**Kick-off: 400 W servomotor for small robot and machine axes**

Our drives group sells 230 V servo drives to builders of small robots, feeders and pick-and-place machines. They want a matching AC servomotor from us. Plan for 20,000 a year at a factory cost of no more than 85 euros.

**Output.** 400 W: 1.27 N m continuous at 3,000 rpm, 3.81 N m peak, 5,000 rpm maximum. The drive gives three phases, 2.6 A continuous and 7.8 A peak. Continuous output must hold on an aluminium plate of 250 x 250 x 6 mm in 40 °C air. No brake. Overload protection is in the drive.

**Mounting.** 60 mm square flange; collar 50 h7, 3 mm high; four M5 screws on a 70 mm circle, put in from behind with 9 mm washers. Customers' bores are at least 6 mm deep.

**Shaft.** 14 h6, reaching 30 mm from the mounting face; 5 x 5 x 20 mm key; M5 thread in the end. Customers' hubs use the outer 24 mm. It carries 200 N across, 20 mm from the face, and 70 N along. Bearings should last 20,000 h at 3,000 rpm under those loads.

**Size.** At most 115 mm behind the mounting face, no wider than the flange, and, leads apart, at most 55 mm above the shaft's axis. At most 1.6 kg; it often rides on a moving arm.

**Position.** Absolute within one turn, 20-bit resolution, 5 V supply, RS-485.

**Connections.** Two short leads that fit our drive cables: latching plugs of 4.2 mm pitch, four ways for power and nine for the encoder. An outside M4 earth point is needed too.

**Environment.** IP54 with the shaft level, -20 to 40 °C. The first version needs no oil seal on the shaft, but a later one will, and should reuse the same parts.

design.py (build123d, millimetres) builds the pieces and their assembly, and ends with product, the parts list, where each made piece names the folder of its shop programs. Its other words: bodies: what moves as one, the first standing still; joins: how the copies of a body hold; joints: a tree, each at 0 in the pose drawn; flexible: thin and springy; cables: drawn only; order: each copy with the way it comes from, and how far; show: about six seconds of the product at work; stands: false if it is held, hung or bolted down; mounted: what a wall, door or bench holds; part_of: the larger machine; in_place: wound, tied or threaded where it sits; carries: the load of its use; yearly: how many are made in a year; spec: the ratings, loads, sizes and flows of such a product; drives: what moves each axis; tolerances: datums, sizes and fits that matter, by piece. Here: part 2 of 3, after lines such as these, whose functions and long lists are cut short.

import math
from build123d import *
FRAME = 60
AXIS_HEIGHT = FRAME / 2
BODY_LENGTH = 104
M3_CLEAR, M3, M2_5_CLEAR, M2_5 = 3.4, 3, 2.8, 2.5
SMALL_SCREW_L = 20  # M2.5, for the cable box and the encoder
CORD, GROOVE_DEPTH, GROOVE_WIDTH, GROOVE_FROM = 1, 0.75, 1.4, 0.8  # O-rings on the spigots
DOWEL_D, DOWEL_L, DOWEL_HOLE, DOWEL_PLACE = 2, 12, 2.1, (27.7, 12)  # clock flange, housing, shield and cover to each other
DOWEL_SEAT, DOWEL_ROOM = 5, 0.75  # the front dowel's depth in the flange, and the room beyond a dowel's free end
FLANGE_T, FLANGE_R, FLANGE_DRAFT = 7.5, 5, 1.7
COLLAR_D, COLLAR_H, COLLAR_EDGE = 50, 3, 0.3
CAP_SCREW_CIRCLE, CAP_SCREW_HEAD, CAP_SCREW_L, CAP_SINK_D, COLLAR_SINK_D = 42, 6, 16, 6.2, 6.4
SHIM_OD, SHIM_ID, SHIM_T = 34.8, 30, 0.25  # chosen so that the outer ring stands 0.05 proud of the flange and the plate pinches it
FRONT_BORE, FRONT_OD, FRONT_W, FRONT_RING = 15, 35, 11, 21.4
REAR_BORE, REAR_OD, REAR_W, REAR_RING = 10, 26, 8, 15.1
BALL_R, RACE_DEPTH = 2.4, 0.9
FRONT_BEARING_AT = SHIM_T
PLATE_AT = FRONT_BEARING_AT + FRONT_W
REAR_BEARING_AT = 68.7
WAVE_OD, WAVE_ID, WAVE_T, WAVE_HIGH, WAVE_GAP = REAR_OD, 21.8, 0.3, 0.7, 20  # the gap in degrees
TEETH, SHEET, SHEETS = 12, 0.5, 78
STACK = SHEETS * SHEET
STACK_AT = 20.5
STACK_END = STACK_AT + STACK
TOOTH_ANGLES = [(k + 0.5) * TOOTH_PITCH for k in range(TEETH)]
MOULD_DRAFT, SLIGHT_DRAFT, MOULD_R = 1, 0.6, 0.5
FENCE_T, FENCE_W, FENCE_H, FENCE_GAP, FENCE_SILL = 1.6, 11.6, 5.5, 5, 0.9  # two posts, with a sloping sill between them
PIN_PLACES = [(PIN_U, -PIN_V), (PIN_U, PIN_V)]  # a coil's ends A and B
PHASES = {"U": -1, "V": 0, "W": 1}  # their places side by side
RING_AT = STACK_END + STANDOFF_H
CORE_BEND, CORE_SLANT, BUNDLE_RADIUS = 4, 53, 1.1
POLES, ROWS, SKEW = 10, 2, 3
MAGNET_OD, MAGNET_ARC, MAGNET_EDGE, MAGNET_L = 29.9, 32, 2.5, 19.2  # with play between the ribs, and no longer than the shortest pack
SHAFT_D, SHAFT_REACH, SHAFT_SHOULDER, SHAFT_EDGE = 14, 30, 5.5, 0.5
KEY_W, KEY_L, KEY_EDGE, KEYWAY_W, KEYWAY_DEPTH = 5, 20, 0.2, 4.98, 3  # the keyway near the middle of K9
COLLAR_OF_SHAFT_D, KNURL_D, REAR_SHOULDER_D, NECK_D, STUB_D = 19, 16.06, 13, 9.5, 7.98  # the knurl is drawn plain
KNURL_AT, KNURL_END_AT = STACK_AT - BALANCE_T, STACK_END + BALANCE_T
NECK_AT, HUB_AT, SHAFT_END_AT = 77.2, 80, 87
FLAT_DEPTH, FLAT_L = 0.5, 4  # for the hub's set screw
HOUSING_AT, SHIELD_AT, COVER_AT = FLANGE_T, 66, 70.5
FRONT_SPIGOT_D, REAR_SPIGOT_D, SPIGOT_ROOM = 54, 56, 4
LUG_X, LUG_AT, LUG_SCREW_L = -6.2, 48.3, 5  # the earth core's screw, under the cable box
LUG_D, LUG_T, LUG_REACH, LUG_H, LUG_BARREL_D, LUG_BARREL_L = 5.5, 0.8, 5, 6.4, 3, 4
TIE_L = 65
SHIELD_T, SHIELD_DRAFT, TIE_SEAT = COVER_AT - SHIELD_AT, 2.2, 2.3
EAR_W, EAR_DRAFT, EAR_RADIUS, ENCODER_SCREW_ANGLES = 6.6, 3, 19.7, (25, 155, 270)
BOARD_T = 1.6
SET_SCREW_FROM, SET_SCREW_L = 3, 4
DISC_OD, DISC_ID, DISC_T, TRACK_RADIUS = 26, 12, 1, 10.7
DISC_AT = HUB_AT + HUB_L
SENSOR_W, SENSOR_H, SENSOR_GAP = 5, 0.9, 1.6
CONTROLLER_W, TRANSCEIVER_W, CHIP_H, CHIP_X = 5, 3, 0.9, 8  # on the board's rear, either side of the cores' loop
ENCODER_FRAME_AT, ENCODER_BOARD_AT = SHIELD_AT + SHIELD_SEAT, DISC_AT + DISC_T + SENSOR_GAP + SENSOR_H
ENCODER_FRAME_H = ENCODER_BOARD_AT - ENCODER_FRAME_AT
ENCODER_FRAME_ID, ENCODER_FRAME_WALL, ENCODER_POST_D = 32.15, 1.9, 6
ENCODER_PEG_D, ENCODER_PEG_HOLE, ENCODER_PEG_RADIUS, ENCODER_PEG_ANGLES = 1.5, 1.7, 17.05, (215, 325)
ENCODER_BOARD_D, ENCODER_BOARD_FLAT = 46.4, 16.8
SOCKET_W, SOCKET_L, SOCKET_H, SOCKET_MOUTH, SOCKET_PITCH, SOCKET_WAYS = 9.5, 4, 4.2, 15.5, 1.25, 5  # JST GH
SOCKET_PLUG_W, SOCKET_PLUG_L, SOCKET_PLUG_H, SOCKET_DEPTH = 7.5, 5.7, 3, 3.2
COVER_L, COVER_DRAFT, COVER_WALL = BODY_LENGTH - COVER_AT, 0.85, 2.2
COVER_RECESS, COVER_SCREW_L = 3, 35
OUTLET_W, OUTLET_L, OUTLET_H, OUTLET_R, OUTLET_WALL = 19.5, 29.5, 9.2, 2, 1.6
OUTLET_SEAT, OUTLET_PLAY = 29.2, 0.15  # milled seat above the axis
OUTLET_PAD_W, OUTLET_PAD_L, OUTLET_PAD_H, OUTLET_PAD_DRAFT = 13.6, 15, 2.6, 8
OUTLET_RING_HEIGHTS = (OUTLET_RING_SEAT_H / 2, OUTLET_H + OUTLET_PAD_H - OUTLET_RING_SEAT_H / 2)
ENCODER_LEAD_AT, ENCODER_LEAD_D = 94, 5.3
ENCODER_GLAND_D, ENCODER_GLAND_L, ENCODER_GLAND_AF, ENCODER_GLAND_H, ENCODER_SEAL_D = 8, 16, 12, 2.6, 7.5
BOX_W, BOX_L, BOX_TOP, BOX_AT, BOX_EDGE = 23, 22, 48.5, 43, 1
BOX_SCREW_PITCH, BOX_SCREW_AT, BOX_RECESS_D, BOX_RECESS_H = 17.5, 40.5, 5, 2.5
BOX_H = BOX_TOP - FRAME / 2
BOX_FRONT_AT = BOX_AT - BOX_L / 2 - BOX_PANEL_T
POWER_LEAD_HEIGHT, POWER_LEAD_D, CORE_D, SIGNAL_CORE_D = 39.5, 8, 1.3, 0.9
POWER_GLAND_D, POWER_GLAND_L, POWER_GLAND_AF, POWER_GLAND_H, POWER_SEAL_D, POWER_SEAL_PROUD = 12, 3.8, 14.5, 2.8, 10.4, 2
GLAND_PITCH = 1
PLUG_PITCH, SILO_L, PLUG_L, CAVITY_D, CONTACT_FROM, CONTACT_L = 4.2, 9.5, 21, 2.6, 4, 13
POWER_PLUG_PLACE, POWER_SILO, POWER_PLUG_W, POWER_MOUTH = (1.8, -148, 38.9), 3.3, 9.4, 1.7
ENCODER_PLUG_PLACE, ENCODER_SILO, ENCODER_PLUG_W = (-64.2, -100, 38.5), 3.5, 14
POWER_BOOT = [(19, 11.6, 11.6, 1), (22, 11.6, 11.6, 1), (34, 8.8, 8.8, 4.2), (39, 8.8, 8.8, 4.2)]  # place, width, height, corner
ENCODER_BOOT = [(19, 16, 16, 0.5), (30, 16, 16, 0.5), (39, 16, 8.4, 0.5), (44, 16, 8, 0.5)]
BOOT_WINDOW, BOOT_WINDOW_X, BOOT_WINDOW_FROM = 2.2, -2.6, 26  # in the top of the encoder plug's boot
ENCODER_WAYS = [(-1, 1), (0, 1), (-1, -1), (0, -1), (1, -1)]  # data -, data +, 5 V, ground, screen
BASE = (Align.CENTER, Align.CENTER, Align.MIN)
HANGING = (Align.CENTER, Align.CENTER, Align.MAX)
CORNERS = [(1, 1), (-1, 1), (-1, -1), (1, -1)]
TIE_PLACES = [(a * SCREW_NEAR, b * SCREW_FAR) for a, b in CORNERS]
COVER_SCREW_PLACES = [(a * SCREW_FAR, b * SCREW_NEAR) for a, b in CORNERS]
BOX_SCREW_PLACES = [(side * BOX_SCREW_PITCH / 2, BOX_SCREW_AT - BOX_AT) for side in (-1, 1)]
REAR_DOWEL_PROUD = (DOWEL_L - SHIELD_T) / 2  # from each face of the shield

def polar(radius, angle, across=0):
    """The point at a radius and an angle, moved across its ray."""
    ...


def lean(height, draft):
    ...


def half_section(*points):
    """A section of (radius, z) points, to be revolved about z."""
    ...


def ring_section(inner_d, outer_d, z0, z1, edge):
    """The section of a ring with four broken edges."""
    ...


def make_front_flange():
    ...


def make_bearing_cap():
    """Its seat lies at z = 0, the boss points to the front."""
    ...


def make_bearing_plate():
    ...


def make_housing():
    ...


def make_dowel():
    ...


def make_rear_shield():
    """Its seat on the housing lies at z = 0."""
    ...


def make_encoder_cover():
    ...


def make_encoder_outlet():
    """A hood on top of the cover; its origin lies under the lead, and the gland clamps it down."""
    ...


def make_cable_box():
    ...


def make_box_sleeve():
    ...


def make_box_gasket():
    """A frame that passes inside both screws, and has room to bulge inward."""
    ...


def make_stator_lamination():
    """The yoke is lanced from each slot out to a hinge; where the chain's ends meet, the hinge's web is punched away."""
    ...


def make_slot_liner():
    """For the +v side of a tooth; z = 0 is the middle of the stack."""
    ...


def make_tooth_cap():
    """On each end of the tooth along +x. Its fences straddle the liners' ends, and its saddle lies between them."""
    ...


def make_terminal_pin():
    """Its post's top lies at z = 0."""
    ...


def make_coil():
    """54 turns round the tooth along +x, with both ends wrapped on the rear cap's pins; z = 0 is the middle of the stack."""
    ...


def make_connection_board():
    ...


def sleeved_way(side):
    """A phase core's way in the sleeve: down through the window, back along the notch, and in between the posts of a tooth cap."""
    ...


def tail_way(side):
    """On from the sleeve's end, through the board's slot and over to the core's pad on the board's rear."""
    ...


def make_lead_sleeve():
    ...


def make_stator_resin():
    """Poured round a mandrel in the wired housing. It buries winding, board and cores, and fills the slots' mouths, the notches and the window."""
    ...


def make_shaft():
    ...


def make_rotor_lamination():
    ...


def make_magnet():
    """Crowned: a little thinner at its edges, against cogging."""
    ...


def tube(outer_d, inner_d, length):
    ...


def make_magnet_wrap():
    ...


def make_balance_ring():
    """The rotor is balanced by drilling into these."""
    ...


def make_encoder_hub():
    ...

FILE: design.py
def make_encoder_frame():
    """Carries the board over the disc, and keeps dust off it."""
    inner, slope = ENCODER_FRAME_ID / 2, lean(ENCODER_FRAME_H, SLIGHT_DRAFT)
    posts = [polar(EAR_RADIUS, angle) for angle in ENCODER_SCREW_ANGLES]
    with BuildPart() as frame:
        Cone(inner + ENCODER_FRAME_WALL, inner + ENCODER_FRAME_WALL - slope, ENCODER_FRAME_H, align=BASE)
        with Locations(posts):
            Cone(ENCODER_POST_D / 2, ENCODER_POST_D / 2 - slope, ENCODER_FRAME_H, align=BASE)
            Cone(M2_5_CLEAR / 2 + slope, M2_5_CLEAR / 2, ENCODER_FRAME_H, align=BASE, mode=Mode.SUBTRACT)
        Cone(inner, inner + slope, ENCODER_FRAME_H, align=BASE, mode=Mode.SUBTRACT)
        with Locations([(*polar(ENCODER_PEG_RADIUS, angle), ENCODER_FRAME_H) for angle in ENCODER_PEG_ANGLES]):
            Cone(ENCODER_PEG_D / 2, ENCODER_PEG_D / 2 - 0.1, BOARD_T, align=BASE)
    return frame.part


def encoder_board_outline():
    with BuildSketch() as outline:
        Circle(ENCODER_BOARD_D / 2)
        with Locations((0, ENCODER_BOARD_FLAT)):
            Rectangle(ENCODER_BOARD_D, ENCODER_BOARD_D, align=(Align.CENTER, Align.MIN), mode=Mode.SUBTRACT)
    return outline.sketch


def make_encoder_board():
    with BuildPart() as board:
        extrude(encoder_board_outline(), BOARD_T)
        with Locations([polar(EAR_RADIUS, angle) for angle in ENCODER_SCREW_ANGLES]):
            Hole(M2_5_CLEAR / 2)
        with Locations([polar(ENCODER_PEG_RADIUS, angle) for angle in ENCODER_PEG_ANGLES]):
            Hole(ENCODER_PEG_HOLE / 2)
    return board.part


def make_encoder_disc():
    return tube(DISC_OD, DISC_ID, DISC_T)


def make_encoder_sensor():
    with BuildPart() as sensor:
        Box(SENSOR_W, SENSOR_W, SENSOR_H, align=HANGING)
    return sensor.part


def make_board_chip(width):
    """A leadless chip that stands on the board at z = 0."""
    with BuildPart() as chip:
        Box(width, width, CHIP_H, align=BASE)
    return chip.part


def make_board_socket():
    """Stands on the board at z = 0, with its mouth at y = 0."""
    with BuildPart() as socket:
        Box(SOCKET_W, SOCKET_L, SOCKET_H, align=(Align.CENTER, Align.MAX, Align.MIN))
        with Locations((0, 0, SOCKET_H / 2)):
            Box(SOCKET_PLUG_W, 2 * SOCKET_DEPTH, SOCKET_PLUG_H, mode=Mode.SUBTRACT)
    return socket.part


def make_board_plug():
    with BuildPart() as plug:
        with Locations((0, SOCKET_PLUG_L / 2 - SOCKET_DEPTH, SOCKET_H / 2)):
            Box(SOCKET_PLUG_W, SOCKET_PLUG_L, SOCKET_PLUG_H)
        with Locations(Plane(origin=(0, SOCKET_PLUG_L - SOCKET_DEPTH, SOCKET_H / 2), x_dir=(1, 0, 0), z_dir=(0, 1, 0))):
            with GridLocations(SOCKET_PITCH, 0, SOCKET_WAYS, 1):
                Cylinder(0.5, 1, align=HANGING, mode=Mode.SUBTRACT)
    return plug.part


def make_inner_ring(bore, outside, width):
    with BuildPart() as ring:
        revolve(ring_section(bore, outside, 0, width, 0.3), Axis.Z)
        with Locations((0, 0, width / 2)):  # raceway
            Torus(outside / 2 + BALL_R - RACE_DEPTH, BALL_R + 0.02, mode=Mode.SUBTRACT)
    return ring.part


def make_outer_ring(inner_ring, outside, width):
    """With its balls and its two sunken seals."""
    rim = outside - 0.4 * (outside - inner_ring)
    with BuildPart() as ring:
        revolve(ring_section(rim, outside, 0, width, 0.3), Axis.Z)
        revolve(ring_section(inner_ring + 0.4, rim + 1, 0.4, width - 0.4, 0.2), Axis.Z)
        with Locations((0, 0, width / 2)):
            Torus(inner_ring / 2 + BALL_R - RACE_DEPTH, BALL_R)  # the balls and their cage are one ring
    return ring.part


def make_bearing_shim():
    return tube(SHIM_OD, SHIM_ID, SHIM_T)


def make_wave_washer():
    wave, turns = (WAVE_HIGH - WAVE_T) / 2, range(WAVE_GAP // 2, 361 - WAVE_GAP // 2, 10)
    rims = [Edge.make_spline([(*polar(d / 2, a), wave - wave * math.cos(math.radians(3 * a))) for a in turns]) for d in (WAVE_ID, WAVE_OD)]
    with BuildPart() as washer:
        extrude(Face.make_surface_from_curves(*rims), amount=WAVE_T, dir=(0, 0, 1))
    return washer.part


def make_o_ring(bore):
    """At the bore to which its seat stretches it."""
    with BuildPart() as ring:
        Torus((bore + CORD) / 2, CORD / 2)
    return ring.part


def make_key():
    """One round end; the square end lies at y = 0."""
    with BuildPart() as key:
        with BuildSketch():
            SlotOverall(2 * KEY_L, KEY_W, rotation=90)
            Rectangle(KEY_W, KEY_L, align=(Align.CENTER, Align.MIN), mode=Mode.INTERSECT)
        extrude(amount=KEY_W)
        chamfer([edge for edge in key.edges() if edge.center().Y > 1 and abs(edge.center().Z - KEY_W / 2) > 1], KEY_EDGE)
    return key.part


def make_socket_screw(d, length, head_d, head_h, key, edge):
    with BuildPart() as screw:
        Cylinder(head_d / 2, head_h, align=BASE)
        fillet(screw.edges().filter_by(GeomType.CIRCLE).sort_by(Axis.Z)[-1], edge)
        Cylinder(d / 2, length, align=HANGING)
        chamfer(screw.edges().sort_by(Axis.Z)[0], 0.12 * d)
        with BuildSketch(Plane.XY.offset(head_h)):
            RegularPolygon(key / 2, 6, major_radius=False)
        extrude(amount=-0.55 * head_h, mode=Mode.SUBTRACT)
    return screw.part


def make_countersunk_screw():
    cone = (CAP_SCREW_HEAD - M3) / 2
    with BuildPart() as screw:
        revolve(half_section((0, 0), (CAP_SCREW_HEAD / 2, 0), (M3 / 2, -cone), (M3 / 2, 0.3 - CAP_SCREW_L), (M3 / 2 - 0.3, -CAP_SCREW_L), (0, -CAP_SCREW_L)), Axis.Z)
        with BuildSketch():
            RegularPolygon(1, 6, major_radius=False)
        extrude(amount=-1.2, mode=Mode.SUBTRACT)
    return screw.part


def make_set_screw():
    with BuildPart() as screw:
        Cylinder(M3 / 2, SET_SCREW_L, align=HANGING)
        chamfer(screw.edges().sort_by(Axis.Z)[0], 0.12 * M3)
        with BuildSketch():
            RegularPolygon(0.75, 6, major_radius=False)
        extrude(amount=-1.5, mode=Mode.SUBTRACT)
    return screw.part


def make_earth_terminal():
    """The ring lies on z = 0; the tongue runs along +x, and the crimp barrel stands upright at its end."""
    with BuildPart() as terminal:
        with BuildSketch():
            Circle(LUG_D / 2)
            Rectangle(LUG_REACH + LUG_BARREL_D / 2, LUG_BARREL_D - 0.6, align=(Align.MIN, Align.CENTER))
            Circle(M3 / 2 + 0.1, mode=Mode.SUBTRACT)
        extrude(amount=LUG_T)
        with Locations((LUG_REACH + LUG_BARREL_D / 2, 0)):
            Box(LUG_T, LUG_BARREL_D - 0.6, LUG_H - 1, align=(Align.MAX, Align.CENTER, Align.MIN))
        with BuildSketch(Plane.XY.offset(LUG_H)):
            with Locations((LUG_REACH, 0)):
                Circle(LUG_BARREL_D / 2 - 0.05)
                Circle(CORE_D / 2 + 0.05, mode=Mode.SUBTRACT)
        extrude(amount=-LUG_BARREL_L)
    return terminal.part


def make_gland_body(d, length, af, height, seal_d, lead_d):
    """A low hexagon with rounded corners on z = 0, a flared mouth above it, the thread below."""
    with BuildPart() as gland:
        with BuildSketch():
            RegularPolygon(af / 2, 6, major_radius=False)
            Circle(0.555 * af, mode=Mode.INTERSECT)
        extrude(amount=0.6 * height)
        Cylinder(af / 2 - 0.1, height, align=BASE)
        fillet(gland.edges().filter_by(GeomType.CIRCLE).sort_by(Axis.Z)[-1], 0.4)
        Cylinder(d / 2, length, align=HANGING)
        revolve(half_section((0, -length), (lead_d / 2 + 0.1, -length), (lead_d / 2 + 0.1, 0.3), (seal_d / 2, 0.3), (seal_d / 2, height - 1), (af / 2 - 1.2, height), (0, height)), Axis.Z, mode=Mode.SUBTRACT)
    return gland.part


def make_gland_seal(seal_d, lead_d, top):
    with BuildPart() as seal:
        revolve(ring_section(lead_d, seal_d, 0.3, top, 0.2), Axis.Z)  # as squeezed on the lead, without the ring that squeezes it
    return seal.part


def plug_housing(rows, silo, width, keys):
    """Silos on the plug's pitch, a body behind them and a latch on top; the mating face lies at z = 0, the lead comes from +z."""
    top = width / 2
    with BuildPart() as housing:
        with BuildSketch() as silos:
            with GridLocations(PLUG_PITCH, PLUG_PITCH, rows, rows):
                Rectangle(silo, silo)
            cut = [((a * PLUG_PITCH + c * silo / 2), (b * PLUG_PITCH + d * silo / 2)) for (a, b), corners in keys.items() for c, d in corners]
            chamfer([v for v in silos.vertices() if any(math.dist((v.X, v.Y), spot) < 0.01 for spot in cut)], 0.7)  # keyed against the wrong way round
        extrude(amount=SILO_L)
        with BuildSketch(Plane.XY.offset(SILO_L)):
            RectangleRounded(width, width, 0.4)
        extrude(amount=PLUG_L - SILO_L)
        with BuildSketch(Plane.YZ):  # the latch rocks on its post
            Polygon((top + 1, 3.5), (top + 2.4, 3.5), (top + 3.4, 4.5), (top + 3.4, 9), (top + 2.8, 18.5), (top + 1.8, 18.5), (top + 2.1, 12.5), (top, 12.5), (top, 11), (top + 2.1, 11), (top + 2.1, 6), (top + 1, 6), align=None)
        extrude(amount=1.6, both=True)
        with Locations((0, 0, CONTACT_FROM)):
            with GridLocations(PLUG_PITCH, PLUG_PITCH, rows, rows):
                Cylinder(CAVITY_D / 2, PLUG_L, align=BASE, mode=Mode.SUBTRACT)
    return housing.part


def make_power_plug():
    below = [(-1, -1), (1, -1)]
    with BuildPart() as plug:
        add(plug_housing(2, POWER_SILO, POWER_PLUG_W, {(0.5, 0.5): below, (-0.5, -0.5): below}))
        with Locations((0, POWER_PLUG_W / 2 + 2.5, 17.5)):  # thumb bar
            Box(5.6, 1, 2)
        with Locations((0, POWER_PLUG_W / 2, 13)):  # guards beside the latch
            with GridLocations(5.2, 0, 2, 1):
                Box(1, 2.4, 6, align=(Align.CENTER, Align.MIN, Align.CENTER))
        with GridLocations(PLUG_PITCH, PLUG_PITCH, 2, 2):
            Box(POWER_MOUTH, POWER_MOUTH, CONTACT_FROM, align=BASE, mode=Mode.SUBTRACT)
    return plug.part


def make_encoder_plug():
    with BuildPart() as plug:
        add(plug_housing(3, ENCODER_SILO, ENCODER_PLUG_W, {(0, 1): [(-1, -1), (1, -1)], (1, 0): [(-1, -1), (-1, 1)], (0, -1): [(-1, 1), (1, 1)]}))
        with Locations((0, ENCODER_PLUG_W / 2 + 3.3, 11.5)):  # rib along the latch
            Box(1.1, 1.2, 12)
        with Locations((0, ENCODER_PLUG_W / 2 - 1.2, SILO_L + 1)):  # a rib along each side, under the top edge
            with GridLocations(ENCODER_PLUG_W, 0, 2, 1):
                Box(0.8, 0.8, ENCODER_BOOT[0][0] - SILO_L - 1, align=BASE)
        with GridLocations(PLUG_PITCH, PLUG_PITCH, 3, 3):
            Cylinder(CAVITY_D / 2, CONTACT_FROM, align=BASE, mode=Mode.SUBTRACT)
    return plug.part


def make_contact():
    with BuildPart() as contact:
        Cylinder(CAVITY_D / 2, CONTACT_L, align=BASE)  # a plain sleeve, without its crimp and barbs
        Hole(CORE_D / 2 + 0.05)
    return contact.part


def make_boot(sections, plug_w, lead_d):
    """Covers the cores between the plug and the lead's jacket."""
    with BuildPart() as boot:
        for z, wide, high, corner in sections:
            with BuildSketch(Plane.XY.offset(z)):
                RectangleRounded(wide, high, corner)
        loft(ruled=True)
        for z, side in ((sections[0][0], plug_w), (sections[1][0], plug_w), (sections[2][0], 0.7 * lead_d)):
            with BuildSketch(Plane.XY.offset(z)):
                RectangleRounded(side, side, 0.4)
        loft(ruled=True, mode=Mode.SUBTRACT)
        Hole(lead_d / 2)
    return boot.part


def make_encoder_boot():
    with BuildPart() as boot:
        add(make_boot(ENCODER_BOOT, ENCODER_PLUG_W, ENCODER_LEAD_D))
        with Locations((BOOT_WINDOW_X, 0, BOOT_WINDOW_FROM)):
            Box(BOOT_WINDOW, ENCODER_PLUG_W, BOOT_WINDOW, align=(Align.CENTER, Align.MIN, Align.MIN), mode=Mode.SUBTRACT)
    return boot.part


def on_axis(at, turn=0):
    """The place of a piece on the motor's axis, so far behind the mounting face."""
    return Plane(origin=(0, at, AXIS_HEIGHT), x_dir=(-1, 0, 0), z_dir=(0, 1, 0)).location * Rot(0, 0, turn)


def facing_back(place):
    return Plane(origin=place, x_dir=(-1, 0, 0), z_dir=(0, 1, 0)).location


def spot(radius, angle, at, across=0):
    """A point of the product from its radius, angle and distance behind the mounting face."""
    x, y = polar(radius, angle, across)
    return Vector(-x, at, AXIS_HEIGHT + y)


FLIP = Rot(0, 180, 0)
OVER = Rot(180, 0, 0)  # about a tooth's own axis
BOX_PLACE = Pos(0, BOX_AT, FRAME)
POWER_GLAND_PLACE = Pos(0, BOX_FRONT_AT, AXIS_HEIGHT + POWER_LEAD_HEIGHT) * Rot(90, 0, 0)
OUTLET_PLACE = Pos(0, ENCODER_LEAD_AT, AXIS_HEIGHT + OUTLET_SEAT)
ENCODER_GLAND_PLACE = OUTLET_PLACE * Pos(0, 0, OUTLET_H + OUTLET_PAD_H)
SOCKET_PLACE = on_axis(ENCODER_BOARD_AT + BOARD_T) * Pos(0, SOCKET_MOUTH)
LUG_PLACE = Pos(-LUG_X, LUG_AT, FRAME) * Rot(0, 0, 180)
RING_IN_GROOVE = GROOVE_FROM + GROOVE_WIDTH / 2
PER_ROW = SHEETS // ROWS
STACK_MIDDLE = STACK_AT + STACK / 2

if __name__ == "__main__":
    stator_lamination, rotor_lamination, magnet, coil, liner = make_stator_lamination(), make_rotor_lamination(), make_magnet(), make_coil(), make_slot_liner()
    tooth_cap, pin, dowel, box_sleeve = make_tooth_cap(), make_terminal_pin(), make_dowel(), make_box_sleeve()
    balance_ring, contact, small_o_ring = make_balance_ring(), make_contact(), make_o_ring(FRONT_SPIGOT_D - GROOVE_DEPTH - CORD)
    outlet_o_ring, cap_screw = make_o_ring(ENCODER_GLAND_D), make_countersunk_screw()
    tie_screw = make_socket_screw(M3, TIE_L, 5.7, 1.65, 2, 1.2)
    cover_screw = make_socket_screw(M3, COVER_SCREW_L, 5.5, 3, 2.5, 0.3)
    small_screw = make_socket_screw(M2_5, SMALL_SCREW_L, 4.5, 2.5, 2, 0.25)
    assembly = Compound(children=[
        on_axis(0) * make_front_flange(),  # Front flange-1
        on_axis(0) * make_bearing_cap(),  # Bearing cap-1
        *[on_axis((CAP_SINK_D - CAP_SCREW_HEAD) / 2 - COLLAR_H, 45 + 90 * k) * Pos(CAP_SCREW_CIRCLE / 2, 0) * FLIP * cap_screw for k in range(4)],  # Cap screw with thread lock
        on_axis(0) * make_bearing_shim(),  # Bearing shim-1
        on_axis(FRONT_BEARING_AT) * make_outer_ring(FRONT_RING, FRONT_OD, FRONT_W),  # Front bearing outer ring-1
        on_axis(FRONT_BEARING_AT) * make_inner_ring(FRONT_BORE, FRONT_RING, FRONT_W),  # Front bearing inner ring-1
        on_axis(PLATE_AT) * make_bearing_plate(),  # Bearing plate-1
        on_axis(HOUSING_AT) * make_housing(),  # Housing-1
        *[on_axis(at) * Pos(*DOWEL_PLACE) * dowel for at in (FLANGE_T - DOWEL_SEAT, SHIELD_AT - REAR_DOWEL_PROUD)],  # Dowel
        *[on_axis(at + RING_IN_GROOVE) * small_o_ring for at in (FLANGE_T, COVER_AT)],  # Spigot O-ring
        on_axis(SHIELD_AT - RING_IN_GROOVE) * make_o_ring(REAR_SPIGOT_D - GROOVE_DEPTH - CORD),  # Shield O-ring-1
        *[on_axis(STACK_AT + k * SHEET) * stator_lamination for k in range(SHEETS)],  # Stator lamination
        *[on_axis(at, angle) * turn * tooth_cap for at, turn in ((STACK_AT, OVER), (STACK_END, Rot())) for angle in TOOTH_ANGLES],  # Tooth cap
        *[on_axis(STACK_END + FENCE_H, angle) * Pos(u, v) * pin for angle in TOOTH_ANGLES for u, v in PIN_PLACES],  # Terminal pin
        *[on_axis(STACK_MIDDLE, angle) * turn * liner for turn in (Rot(), OVER) for angle in TOOTH_ANGLES],  # Slot liner
        *[on_axis(STACK_MIDDLE, angle) * coil for angle in TOOTH_ANGLES],  # Stator coil
        on_axis(RING_AT) * make_connection_board(),  # Connection board-1
        on_axis(0) * make_lead_sleeve(),  # Lead sleeve-1
        on_axis(0) * make_stator_resin(),  # Stator resin-1
        on_axis(0) * make_shaft(),  # Shaft-1
        Pos(0, -SHAFT_REACH, AXIS_HEIGHT + SHAFT_D / 2 - KEYWAY_DEPTH) * make_key(),  # Key-1
        *[on_axis(at) * balance_ring for at in (KNURL_AT, STACK_END)],  # Balance ring
        *[on_axis(STACK_AT + k * SHEET, k // PER_ROW * SKEW) * rotor_lamination for k in range(SHEETS)],  # Rotor lamination
        *[on_axis(at, row * SKEW + k * 360 / POLES) * magnet for row, at in enumerate((STACK_AT, STACK_END - MAGNET_L)) for k in range(POLES)],  # Rotor magnet
        on_axis(STACK_AT) * make_magnet_wrap(),  # Rotor wrap-1
        on_axis(REAR_BEARING_AT) * make_outer_ring(REAR_RING, REAR_OD, REAR_W),  # Rear bearing outer ring-1
        on_axis(REAR_BEARING_AT) * make_inner_ring(REAR_BORE, REAR_RING, REAR_W),  # Rear bearing inner ring-1
        on_axis(REAR_BEARING_AT + REAR_W) * make_wave_washer(),  # Wave washer-1
        on_axis(SHIELD_AT) * make_rear_shield(),  # Rear shield-1
        *[on_axis(SHIELD_AT + TIE_SEAT) * Pos(x, y) * tie_screw for x, y in TIE_PLACES],  # Tie screw
        LUG_PLACE * make_earth_terminal(),  # Earth terminal-1
        LUG_PLACE * Pos(0, 0, LUG_T) * make_socket_screw(M3, LUG_SCREW_L, 5.5, 3, 2.5, 0.3),  # Earth screw with thread lock-1
        on_axis(HUB_AT) * make_encoder_hub(),  # Encoder hub-1
        Pos(0, HUB_AT + SET_SCREW_FROM, AXIS_HEIGHT + STUB_D / 2 - FLAT_DEPTH + SET_SCREW_L) * make_set_screw(),  # Set screw with thread lock-1
        on_axis(DISC_AT) * make_encoder_disc(),  # Encoder disc-1
        on_axis(ENCODER_FRAME_AT) * make_encoder_frame(),  # Encoder frame-1
        on_axis(ENCODER_BOARD_AT) * make_encoder_board(),  # Encoder board-1
        on_axis(ENCODER_BOARD_AT) * Pos(0, -TRACK_RADIUS) * make_encoder_sensor(),  # Encoder sensor-1
        on_axis(ENCODER_BOARD_AT + BOARD_T) * Pos(CHIP_X, 0) * make_board_chip(CONTROLLER_W),  # Encoder controller-1
        on_axis(ENCODER_BOARD_AT + BOARD_T) * Pos(-CHIP_X, 0) * make_board_chip(TRANSCEIVER_W),  # Encoder transceiver-1
        SOCKET_PLACE * make_board_socket(),  # Board socket-1
        SOCKET_PLACE * make_board_plug(),  # Board plug-1
        *[on_axis(ENCODER_BOARD_AT + BOARD_T, angle) * Pos(EAR_RADIUS, 0) * small_screw for angle in ENCODER_SCREW_ANGLES],  # Encoder screw
        on_axis(COVER_AT) * make_encoder_cover(),  # Encoder cover-1
        *[on_axis(BODY_LENGTH - COVER_RECESS) * Pos(x, y) * cover_screw for x, y in COVER_SCREW_PLACES],  # Cover screw
        OUTLET_PLACE * make_encoder_outlet(),  # Encoder outlet-1
        *[OUTLET_PLACE * Pos(0, 0, z) * outlet_o_ring for z in OUTLET_RING_HEIGHTS],  # Outlet O-ring
        ENCODER_GLAND_PLACE * make_gland_body(ENCODER_GLAND_D, ENCODER_GLAND_L, ENCODER_GLAND_AF, ENCODER_GLAND_H, ENCODER_SEAL_D, ENCODER_LEAD_D),  # Encoder gland-1
        ENCODER_GLAND_PLACE * make_gland_seal(ENCODER_SEAL_D, ENCODER_LEAD_D, ENCODER_GLAND_H),  # Encoder gland seal-1
        BOX_PLACE * make_box_gasket(),  # Box gasket-1
        BOX_PLACE * make_cable_box(),  # Cable box-1
        *[BOX_PLACE * Pos(x, y) * box_sleeve for x, y in BOX_SCREW_PLACES],  # Box sleeve
        *[BOX_PLACE * Pos(x, y, BOX_H - BOX_RECESS_H) * small_screw for x, y in BOX_SCREW_PLACES],  # Box screw
        POWER_GLAND_PLACE * make_gland_body(POWER_GLAND_D, POWER_GLAND_L, POWER_GLAND_AF, POWER_GLAND_H, POWER_SEAL_D, POWER_LEAD_D),  # Power gland-1
        POWER_GLAND_PLACE * make_gland_seal(POWER_SEAL_D, POWER_LEAD_D, POWER_GLAND_H + POWER_SEAL_PROUD),  # Power gland seal-1
        facing_back(POWER_PLUG_PLACE) * make_power_plug(),  # Power plug-1
        facing_back(POWER_PLUG_PLACE) * make_boot(POWER_BOOT, POWER_PLUG_W, POWER_LEAD_D),  # Power plug boot-1
        *[facing_back(POWER_PLUG_PLACE) * Pos(a * PLUG_PITCH / 2, b * PLUG_PITCH / 2, CONTACT_FROM) * contact for a, b in CORNERS],  # Power contact
        facing_back(ENCODER_PLUG_PLACE) * make_encoder_plug(),  # Encoder plug-1
        facing_back(ENCODER_PLUG_PLACE) * make_encoder_boot(),  # Encoder plug boot-1
        *[facing_back(ENCODER_PLUG_PLACE) * Pos(a * PLUG_PITCH, b * PLUG_PITCH, CONTACT_FROM) * contact for a, b in ENCODER_WAYS],  # Encoder contact
    ])


def copies(name, count):
    return [f"{name}-{k + 1}" for k in range(count)]


def cable(d, finish, points, start, end, ways=None):
    """A cable on the frame through points; it heads along start and end, and between them from neighbour to neighbour unless ways names another."""
    points = [Vector(p) for p in points]
    headings = [Vector(start), *((b - a).normalized() + (c - b).normalized() for a, b, c in zip(points, points[1:], points[2:])), Vector(end)]
    for k, way in (ways or {}).items():
        headings[k] = Vector(way)
    return {"d": d, "finish": finish, "through": [["frame", [round(v, 2) for v in p], [round(v, 3) for v in h.normalized()]] for p, h in zip(points, headings)]}


BACK, FRONT, UP, DOWN = (0, 1, 0), (0, -1, 0), (0, 0, 1), (0, 0, -1)


def out_of_jacket(angle):
    """Where a core leaves the power lead's jacket, in the box."""
    x, z = polar(BUNDLE_RADIUS, angle)
    return Vector(x, BOX_FRONT_AT + POWER_GLAND_L, AXIS_HEIGHT + POWER_LEAD_HEIGHT + z)


def falling(end, heading, height):
    """The stops of a core that comes along a level heading at a height, and bends down into an end."""
    top = Vector(end.X, end.Y, height)
    return [(top - Vector(heading) * CORE_BEND, heading), (top - (0, 0, CORE_BEND), DOWN)]


def phase_core(finish, side, angle):
    """From the jacket slantwise past the box's boss, and through the sleeve to the connection board."""
    edges = [on_axis(0) * edge for way in (sleeved_way(side), tail_way(side)) for edge in way.order_edges()]
    start, slant = out_of_jacket(angle), Vector(*polar(1, 90 + CORE_SLANT))
    fall = falling(edges[0] @ 0, slant, start.Z)
    turned = fall[0][0] - slant * ((fall[0][0].X - start.X) / slant.X - lean(CORE_BEND, CORE_SLANT / 2))
    turning = turned - (slant + BACK) * lean(CORE_BEND, CORE_SLANT / 2)
    points, ways = zip((start, BACK), (turning, BACK), (turned, slant), *fall, *((edge @ t, edge % t) for edge in edges for t in (0.5, 1)))
    return cable(CORE_D, finish, points, BACK, ways[-1], dict(enumerate(ways)))


def earth_core(finish, angle):
    """Straight back from the jacket, and down into the ring terminal."""
    start, barrel = out_of_jacket(angle), (LUG_PLACE * Pos(LUG_REACH, 0, LUG_H - LUG_BARREL_L / 2)).position
    points, ways = zip((start, BACK), *falling(barrel, BACK, start.Z), (barrel, DOWN))
    return cable(CORE_D, finish, points, BACK, DOWN, dict(enumerate(ways)))


def signal_core(finish, way):
    """A core from the lead's jacket to the board's plug, in a loop that lets the cover come off."""
    bend, wall, low = 3.1 * SIGNAL_CORE_D, BODY_LENGTH - COVER_WALL - SIGNAL_CORE_D, AXIS_HEIGHT - 10
    start = ENCODER_JACKET_END - (way * SIGNAL_CORE_D, 0, 0)
    x, y, z = (SOCKET_PLACE * Pos(way * SOCKET_PITCH, SOCKET_PLUG_L - SOCKET_DEPTH, SOCKET_H / 2)).position
    stops = [(start, DOWN), (start + (0, bend, -bend), BACK), ((start.X, wall - bend, start.Z - bend), BACK), ((start.X, wall, start.Z - 2 * bend), DOWN),
             ((x, wall, low), DOWN), ((x, wall - bend, low - bend), FRONT), ((x, wall - 2 * bend, low), UP), ((x, y + 2 * bend, z - 3 * bend), UP),
             ((x, y + 2 * bend, z), UP), ((x, y + bend, z + bend), FRONT), ((x, y, z), DOWN), ((x, y, z - 1), DOWN)]
    points, ways = zip(*stops)
    return cable(SIGNAL_CORE_D, finish, points, DOWN, DOWN, dict(enumerate(ways)))


POWER_BOOT_END = Vector(POWER_PLUG_PLACE) + (0, POWER_BOOT[-1][0], 0)
ENCODER_BOOT_END = Vector(ENCODER_PLUG_PLACE) + (0, ENCODER_BOOT[-1][0], 0)
ENCODER_JACKET_END = ENCODER_GLAND_PLACE.position - (0, 0, ENCODER_GLAND_L)
POWER_LEAD_WAY = [(1.3, 19, 69.3), (8.2, 8, 67.4), (18, 3, 65.7), (26.3, 0.8, 64.6), (31.8, -4, 59.6), (29.6, -15, 53.8), (22.5, -38, 48.5), (14, -64, 44), (6.5, -86, 40.5)]
ENCODER_LEAD_WAY = [(-1.5, 91, 76.8), (-6.4, 83, 76.4), (-15.4, 70, 70.2), (-25.2, 56, 64.6), (-37.7, 42, 64.6), (-47.3, 30, 63.8), (-54.5, 12, 57.8), (-59.7, -10, 50.8), (-62.9, -31, 44)]
POWER_COLOURS = ["red plastic", "white plastic", "black plastic", "green plastic"]
SIGNAL_COLOURS = ["blue plastic", "white plastic", "red plastic", "black plastic", "grey plastic"]
STATOR_SHEETS, ROTOR_SHEETS = copies("Stator lamination", SHEETS), copies("Rotor lamination", SHEETS)
COILS, LINERS, MAGNETS = copies("Stator coil", TEETH), copies("Slot liner", 2 * TEETH), copies("Rotor magnet", ROWS * POLES)
CAPS, PINS, ROTOR_PACKS = copies("Tooth cap", 2 * TEETH), copies("Terminal pin", 2 * TEETH), (ROTOR_SHEETS[:PER_ROW], ROTOR_SHEETS[PER_ROW:])
POWER_PLUG = "plug 4-way, 4.2 mm pitch, latching, with crimp contacts and boot, 600 V 9 A"
ENCODER_PLUG = "plug 9-way, 4.2 mm pitch, latching, with crimp contacts and boot, 5 A"
POWER_GLAND = "low brass cable gland M12 x 1, thread coated with sealant, cable 6 to 8 mm, IP65"

ENCODER_GLAND = "low brass cable gland M8 x 1, long thread, cable 4 to 5.5 mm, IP65"
BOARD_CONNECTOR = "connector JST GH 5-way, side entry, keyed and latching, 50 V 1 A"


def thread(male, d, pitch, start, end):
    return {"male": male, "d": d, "pitch": pitch, "from": list(start), "to": list(end)}


def outward(angle):
    return spot(1, angle, 0) - spot(0, 0, 0)


def put(names, way, travel):
    return {"put": names if isinstance(names, list) else [names], "from": list(way), "travel": travel}


def stacked(sheets):
    return [{"put": [sheets[0]]}, *(put(sheet, BACK, 5) for sheet in sheets[1:])]


def round_seat(d, z, size, **more):
    return {"at": [d / 2, 0, z], "size": size, **more}


def level(radius, z, within=0.05):
    return {"at": [radius, 0, z], "place": within}


def dowel_hole(d, z, size):
    return {"at": [*DOWEL_PLACE, z], "d": d, "size": size, "position": 0.05}


SPIGOT_BAND, RIM = [-0.02, 0], FRAME / 2 - 1


product = {
    "name": "AC servomotor 60 mm, 400 W, with keyed shaft and absolute encoder",
    "yearly": 20000,
    "part_of": "robot or machine axis",
    "stands": False,
    "mounted": ["Front flange-1"],
    "pieces": {
        "Front flange": {"folder": "front_flange", "material": "aluminium A380", "finish": "bright aluminium"},
        "Bearing cap": {"folder": "bearing_cap", "material": "aluminium 6061-T6", "finish": "bright aluminium"},
        "Bearing plate": {"folder": "bearing_plate", "material": "steel DC01", "finish": "zinc steel"},
        "Housing": {"folder": "housing", "material": "aluminium 6063-T6", "finish": "black paint"},
        "Rear shield": {"folder": "rear_shield", "material": "aluminium A380", "finish": "black paint"},
        "Encoder cover": {"folder": "encoder_cover", "material": "aluminium A380", "finish": "black paint",
                          "threads": [thread(False, ENCODER_GLAND_D, GLAND_PITCH, (0, OUTLET_SEAT, ENCODER_LEAD_AT - COVER_AT), (0, OUTLET_SEAT - 4, ENCODER_LEAD_AT - COVER_AT))]},
        "Shaft": {"folder": "shaft", "material": "steel C45", "finish": "bright steel"},  # induction-hardened to about 55 HRC under the later oil seal's lip, before grinding
        "Stator lamination": {"folder": "stator_lamination", "material": "electrical steel M400-50A", "finish": "steel"},
        "Rotor lamination": {"folder": "rotor_lamination", "material": "electrical steel M400-50A", "finish": "steel"},
        "Balance ring": {"folder": "balance_ring", "material": "brass C360", "finish": "brass"},
        "Tooth cap": {"folder": "tooth_cap", "material": "PPS-GF40", "finish": "#b9a27c plastic"},
        "Connection board": {"folder": "connection_board", "material": "FR4", "finish": "green"},
        "Encoder hub": {"folder": "encoder_hub", "material": "aluminium 6061-T6", "finish": "aluminium"},
        "Encoder frame": {"folder": "encoder_frame", "material": "PPS-GF40", "finish": "black plastic"},
        "Encoder board": {"folder": "encoder_board", "material": "FR4", "finish": "green"},
        "Cable box": {"folder": "cable_box", "material": "PBT-GF30 V0", "finish": "black plastic"},
        "Box gasket": {"folder": "box_gasket", "material": "silicone", "finish": "black rubber"},
        "Encoder outlet": {"folder": "encoder_outlet", "material": "PBT-GF30 V0", "finish": "black plastic"},
        "Stator coil": {"bought": "enamelled copper winding wire 0.53 mm, grade 2, class 180, 54 turns, 0.44 ohm, 230 V 2.6 A", "material": "copper", "finish": "copper", "grams": 11.6},
        "Slot liner": {"bought": "aramid-polyester insulating tape NMN, 0.2 x 43, class F, from the reel", "material": "aramid paper", "finish": "#e8e4d4 plastic", "grams": 0.2},
        "Terminal pin": {"bought": "bobbin terminal pin 0.6 x 6, star-swaged shank, tinned bronze", "material": "phosphor bronze", "finish": "nickel-plated", "grams": 0.015},
        "Lead sleeve": {"bought": "braided glass sleeving, acrylic-coated, bore 3 mm, wall 0.25, 4 kV, class F", "material": "fabric", "finish": "#d8b24a plastic", "grams": 0.1, "flexible": True},
        "Stator resin": {"bought": "filled epoxy potting resin, class F, 1 W/m K, poured under vacuum", "material": "epoxy", "finish": "#3a3f47 plastic", "grams": 25},
        "Rotor magnet": {"bought": "sintered NdFeB arc magnet N48SH, 19.2 long, nickel-plated", "material": "neodymium", "finish": "nickel", "grams": 2.9},
        "Rotor wrap": {"bought": "glass-fibre banding tape with epoxy, 0.15 thick", "material": "glass fibre", "finish": "#c9c29a plastic", "grams": 1.1},
        "Front bearing outer ring": {"bought": "BEARING 6202"},  # both bearings have clearance C3, rubber seals and hot-running grease; the shaft has no other seal
        "Front bearing inner ring": {"bought": "BEARING 6202"},
        "Rear bearing outer ring": {"bought": "BEARING 6000"},
        "Rear bearing inner ring": {"bought": "BEARING 6000"},
        "Bearing shim": {"bought": "shim ring 30 x 34.8 x 0.25, steel, chosen to fit", "material": "steel", "finish": "bright steel", "grams": 0.5},
        "Wave washer": {"bought": "split wave spring washer for bearing 6000, 26 x 21.8 x 0.3, 40 N", "material": "spring steel", "finish": "bright steel", "grams": 0.35, "flexible": True},
        "Key": {"bought": "parallel key DIN6885 C 5 x 5 x 20, steel C45", "material": "steel", "finish": "bright steel", "grams": 3.8},
        "Dowel": {"bought": "ISO2338 2x12"},
        "Box sleeve": {"bought": "moulded-in compression limiter 3.5 x 2.7 x 16, knurled brass", "material": "brass", "finish": "brass", "grams": 0.5},
        "Spigot O-ring": {"bought": "ORING 52x1", "material": "rubber FKM"},
        "Shield O-ring": {"bought": "ORING 54x1", "material": "rubber FKM"},
        "Outlet O-ring": {"bought": "ORING 8x1", "material": "rubber FKM"},
        # Every screw is set with medium thread lock, which also seals the through threads of the cap screws
        "Cap screw with thread lock": {"bought": "countersunk socket screw DIN7991 M3x16", "material": "steel", "finish": "zinc steel", "grams": 0.95, "threads": [thread(True, M3, 0.5, (0, 0, -1.7), (0, 0, -CAP_SCREW_L))]},
        "Tie screw": {"bought": "motor through bolt M3x65, length +-0.2, button socket head, class 10.9", "material": "steel", "finish": "blackened steel", "grams": 3.8, "threads": [thread(True, M3, 0.5, (0, 0, 12 - TIE_L), (0, 0, -TIE_L))]},
        "Cover screw": {"bought": "ISO4762 M3x35"},
        "Earth screw with thread lock": {"bought": "ISO4762 M3x5", "finish": "zinc steel"},
        "Encoder screw": {"bought": "ISO4762 M2.5x20"},
        "Box screw": {"bought": "ISO4762 M2.5x20", "finish": "zinc steel"},
        "Set screw with thread lock": {"bought": "ISO4026 M3x4"},
        "Earth terminal": {"bought": "bare crimp ring terminal M3, bent 90 degrees, 0.5-1 mm2", "material": "copper", "finish": "nickel-plated", "grams": 0.4},
        "Encoder disc": {"bought": "glass code disc 26 mm for a reflective absolute encoder, 20 bit", "material": "glass", "finish": "chrome", "grams": 1},
        "Encoder sensor": {"bought": "reflective optical absolute encoder chip iC-PZ2656, 20 bit, 5 V", "material": "epoxy", "finish": "black plastic", "grams": 0.1},
        "Encoder controller": {"bought": "32-bit microcontroller with SPI, 5 V, -40 to 125 C, QFN32 5 x 5", "material": "epoxy", "finish": "black plastic", "grams": 0.1},
        "Encoder transceiver": {"bought": "RS-485 transceiver, half duplex, 5 V, -40 to 125 C, leadless 3 x 3", "material": "epoxy", "finish": "black plastic", "grams": 0.02},
        "Board socket": {"bought": BOARD_CONNECTOR, "material": "PA9T", "finish": "white plastic", "grams": 0.2},
        "Board plug": {"bought": BOARD_CONNECTOR, "material": "PBT", "finish": "white plastic", "grams": 0.2},
        "Power gland": {"bought": POWER_GLAND, "material": "brass", "finish": "nickel-plated", "grams": 4.5, "threads": [thread(True, POWER_GLAND_D, GLAND_PITCH, (0, 0, 0), (0, 0, -POWER_GLAND_L))]},
        "Power gland seal": {"bought": POWER_GLAND, "material": "rubber NBR", "finish": "black rubber", "grams": 0.15},
        "Encoder gland": {"bought": ENCODER_GLAND, "material": "brass", "finish": "nickel-plated", "grams": 5, "threads": [thread(True, ENCODER_GLAND_D, GLAND_PITCH, (0, 0, 0), (0, 0, -ENCODER_GLAND_L))]},
        "Encoder gland seal": {"bought": ENCODER_GLAND, "material": "rubber NBR", "finish": "black rubber", "grams": 0.1},
        "Power plug": {"bought": POWER_PLUG, "material": "PA66 V0", "finish": "black plastic", "grams": 1.5},
        "Power plug boot": {"bought": POWER_PLUG, "material": "polyolefin", "finish": "black plastic", "grams": 1.2},
        "Power contact": {"bought": POWER_PLUG, "material": "brass", "finish": "nickel-plated", "grams": 0.15},
        "Encoder plug": {"bought": ENCODER_PLUG, "material": "PA66 V0", "finish": "black plastic", "grams": 2.8},
        "Encoder plug boot": {"bought": ENCODER_PLUG, "material": "polyolefin", "finish": "black plastic", "grams": 2.5},
        "Encoder contact": {"bought": ENCODER_PLUG, "material": "brass", "finish": "nickel-plated", "grams": 0.15},
    },
    "bodies": {
        "frame": ["Front flange-1"],
        "rotor": ["Shaft-1", "Key-1", *copies("Balance ring", 2), *ROTOR_SHEETS, *MAGNETS, "Rotor wrap-1", "Front bearing inner ring-1", "Rear bearing inner ring-1",
                  "Encoder hub-1", "Set screw with thread lock-1", "Encoder disc-1"],
    },
    "joins": [
        *[[a, b, "glue"] for a, b in zip(STATOR_SHEETS, STATOR_SHEETS[1:])],  # the sheets' bonding varnish
        *[[sheet, "Housing-1", "press"] for sheet in STATOR_SHEETS],  # the stack goes in cold, into a housing at 180 C; the resin in notch and window keys it as well
        ["Dowel-1", "Front flange-1", "press"], ["Dowel-2", "Rear shield-1", "press"],
        *[[cap, STATOR_SHEETS[-(k // TEETH)], "glue"] for k, cap in enumerate(CAPS)],
        *[[pin, CAPS[TEETH + k // 2], "press"] for k, pin in enumerate(PINS)],
        *[[pin, other, "solder"] for k, pin in enumerate(PINS) for other in (COILS[k // 2], "Connection board-1")],
        *[[liner, COILS[k % TEETH], "glue"] for k, liner in enumerate(LINERS)],  # by the resin
        *[[name, "Stator resin-1", "glue"] for name in (*COILS, "Connection board-1", "Lead sleeve-1", "Housing-1")],
        *[["Cable box-1", sleeve, "overmould"] for sleeve in copies("Box sleeve", 2)],
        *[[a, b, "glue"] for pack in ROTOR_PACKS for a, b in zip(pack, pack[1:])],  # bonding varnish, as in the stator
        *[[name, "Shaft-1", "press"] for name in (*ROTOR_SHEETS, *copies("Balance ring", 2), "Rear bearing inner ring-1")],
        ["Front bearing inner ring-1", "Shaft-1", "press"],  # m5 with retaining compound: it takes over 4 kN along the shaft
        *[[magnet, f"Balance ring-{k // POLES + 1}", "glue"] for k, magnet in enumerate(MAGNETS)],
        *[["Rotor wrap-1", magnet, "glue"] for magnet in MAGNETS],
        ["Key-1", "Shaft-1", "press"],  # 5 h9 in 5 K9 is a transition fit: the key is tapped in, and the driven hub shuts it in
        ["Encoder disc-1", "Encoder hub-1", "glue"],
        ["Encoder controller-1", "Encoder board-1", "solder"], ["Encoder transceiver-1", "Encoder board-1", "solder"],
        ["Encoder sensor-1", "Encoder board-1", "solder"], ["Board socket-1", "Encoder board-1", "solder"],
    ],
    "joints": [{"name": "shaft", "type": "hinge", "on": "frame", "moves": "rotor", "at": [0, 0, AXIS_HEIGHT], "axis": [0, -1, 0]}],
    # With magnets at 100 C the winding gives 1.37 N m at 2.6 A and 3.88 N m at 7.8 A. Peak torque holds to 3000 rpm and falls beyond
    # A phase has 1.77 ohm and carries 11.8 A/mm2. At 400 W, on an aluminium plate 250 x 250 x 6 in air of 40 C, the motor loses 60 W: case 85 C, winding 100 C
    "drives": [{"joint": "shaft", "by": ["Stator coil-1", "Rotor magnet-1"], "rated": 1.27, "peak": 3.81, "speed": 5000 * 6, "brake": False}],
    "carries": [{"on": ["Shaft-1"], "newtons": 200}],
    # Rails, both from the servo drive in its cabinet:
    #   three phases U, V, W, 230 V, 2.6 A rated and 7.8 A peak: power plug (9 A), power lead 4 x 0.5 mm2, connection board, coils in star
    #   5 V, 0.2 A: encoder plug, encoder lead, board socket, encoder board; its transceiver returns the position on the lead's RS-485 pair
    # Earth: the power lead's fourth core, to its own screw on the housing's bare top, in the cable box; seats and spigots are unpainted and carry it on.
    # There is no brake and no fan. Fuse, overload protection and the stop circuit are in the drive.
    "cables": [
        cable(POWER_LEAD_D, "black rubber", [POWER_GLAND_PLACE.position + (0, POWER_GLAND_L, 0), POWER_GLAND_PLACE.position - (0, POWER_GLAND_H + POWER_SEAL_PROUD, 0), *POWER_LEAD_WAY, POWER_BOOT_END, POWER_BOOT_END - (0, 5, 0)],
              FRONT, FRONT, {1: FRONT, -2: FRONT}),
        cable(ENCODER_LEAD_D, "black rubber", [ENCODER_JACKET_END, ENCODER_GLAND_PLACE.position + (0, 0, ENCODER_GLAND_H), *ENCODER_LEAD_WAY, ENCODER_BOOT_END, ENCODER_BOOT_END - (0, 5, 0)],
              UP, FRONT, {1: UP, -2: FRONT}),
        *[phase_core(colour, side, angle) for colour, side, angle in zip(POWER_COLOURS, PHASES.values(), (210, 120, 300))],
        earth_core(POWER_COLOURS[3], 30),
        *[cable(CORE_D, colour, [POWER_BOOT_END + (-a, -5, b), Vector(POWER_PLUG_PLACE) + (-a * PLUG_PITCH / 2, PLUG_L, b * PLUG_PITCH / 2), Vector(POWER_PLUG_PLACE) + (-a * PLUG_PITCH / 2, CONTACT_FROM + CONTACT_L, b * PLUG_PITCH / 2)], FRONT, FRONT, {1: FRONT})
          for colour, (a, b) in zip(POWER_COLOURS, CORNERS)],
        *[cable(SIGNAL_CORE_D, colour, [ENCODER_BOOT_END + (-a, -5, b), Vector(ENCODER_PLUG_PLACE) + (-a * PLUG_PITCH, PLUG_L, b * PLUG_PITCH), Vector(ENCODER_PLUG_PLACE) + (-a * PLUG_PITCH, CONTACT_FROM + CONTACT_L, b * PLUG_PITCH)], FRONT, FRONT, {1: FRONT})
          for colour, (a, b) in zip(SIGNAL_COLOURS, ENCODER_WAYS)],
        *[signal_core(colour, k - SOCKET_WAYS // 2) for k, colour in enumerate(SIGNAL_COLOURS)],
    ],
    "order": [
        {"group": "rear caps", "steps": [{"put": CAPS[TEETH:]}, put(PINS, BACK, 5)]},
        {"group": "stator", "steps": [
            *stacked(STATOR_SHEETS),  # on a mandrel, and baked as one
            put(LINERS[:TEETH], BACK, 50), put(LINERS[TEETH:], BACK, 50),  # the inserter cuts and creases the tape
            put(CAPS[:TEETH], FRONT, 10), put("@rear caps", BACK, 10),
            # The chain is opened out and each tooth wound in layers, neighbours in opposite ways; the liners' flaps are folded over, and the chain is closed again
            {"put": COILS, "in_place": "wound"},
            put("Connection board-1", BACK, 10)]},
        {"group": "box", "steps": [{"put": copies("Box sleeve", 2)}, put("Cable box-1", UP, 20), put(["Power gland-1", "Power gland seal-1"], FRONT, 10), put("Box gasket-1", DOWN, 5)]},
        {"group": "wound housing", "steps": [
            {"put": ["Housing-1"]},
            put("@stator", BACK, 60),  # a fixture clocks its notch to the window
            {"put": ["Lead sleeve-1"], "in_place": "threaded"},  # with its three cores, which are soldered on the board's open rear; the box waits up the lead
            put("Earth terminal-1", UP, 5), put("Earth screw with thread lock-1", UP, 10),  # crimped on its core beforehand
            {"put": ["Stator resin-1"], "in_place": "poured"},
            put("@box", UP, 20), put(copies("Box screw", 2), UP, 25)]},  # this unit is flash-tested with its lead
        *[{"group": f"pack {k + 1}", "steps": stacked(pack)} for k, pack in enumerate(ROTOR_PACKS)],  # baked in a fixture that lines up the ribs
        {"group": "rotor", "steps": [
            {"put": ["Shaft-1"]},
            *[put(name, BACK, 75) for name in ("Balance ring-1", "@pack 1", "@pack 2")],  # the press's ram holds each pack by its ribs, and sets the skew
            put("Balance ring-2", BACK, 30),
            *[put(magnet, outward(k // POLES * SKEW + k * 360 / POLES), 5) for k, magnet in enumerate(MAGNETS)],  # each row lies against its ring
            {"put": ["Rotor wrap-1"], "in_place": "wound"},
            put(["Rear bearing inner ring-1", "Rear bearing outer ring-1"], BACK, 25)]},
        {"group": "shield", "steps": [
            {"put": ["Rear shield-1"]},
            put("Dowel-2", BACK, 15),
            put("Shield O-ring-1", FRONT, 6), put("Spigot O-ring-2", BACK, 12),
            put("Wave washer-1", FRONT, 20)]},
        {"group": "code wheel", "steps": [{"put": ["Encoder hub-1"]}, put("Encoder disc-1", BACK, 5)]},
        {"group": "reader", "steps": [{"put": ["Encoder board-1"]}, put("Encoder sensor-1", FRONT, 5), put(["Encoder controller-1", "Encoder transceiver-1"], BACK, 5), put("Board socket-1", BACK, 8)]},
        {"group": "cover", "steps": [
            {"put": ["Encoder cover-1"]},
            put("Outlet O-ring-1", UP, 5), put("Encoder outlet-1", UP, 15), put("Outlet O-ring-2", UP, 5), put(["Encoder gland-1", "Encoder gland seal-1"], UP, 20)]},
        {"put": ["Front flange-1"]},
        put("Spigot O-ring-1", BACK, 6),
        put("Dowel-1", BACK, 15),
        put("Bearing plate-1", BACK, 10),
        put(["Front bearing outer ring-1", "Front bearing inner ring-1"], FRONT, 20),
        put("Bearing shim-1", FRONT, 10),
        put("Bearing cap-1", FRONT, 10),
        put(copies("Cap screw with thread lock", 4), FRONT, 20),
        put("@rotor", BACK, 50),
        put("@wound housing", BACK, 85),  # on a guided slide, while a centre holds the rotor's free end against the magnets' pull
        put("@shield", BACK, 30),
        put(copies("Tie screw", 4), BACK, 85),
        put("@code wheel", BACK, 12),
        put("Set screw with thread lock-1", UP, 10),
        put("Encoder frame-1", BACK, 15),
        put("@reader", BACK, 10),
        put(copies("Encoder screw", 3), BACK, 25),
        put("Board plug-1", UP, 6),
        put("@cover", BACK, 35),
        put(copies("Cover screw", 4), BACK, 40),
        put("Key-1", UP, 10),
        # The plugs come crimped on their leads, whose bare ends go through the glands before box and cover are fitted
        put(["Power plug-1", "Power plug boot-1", *copies("Power contact", 4)], FRONT, 10),
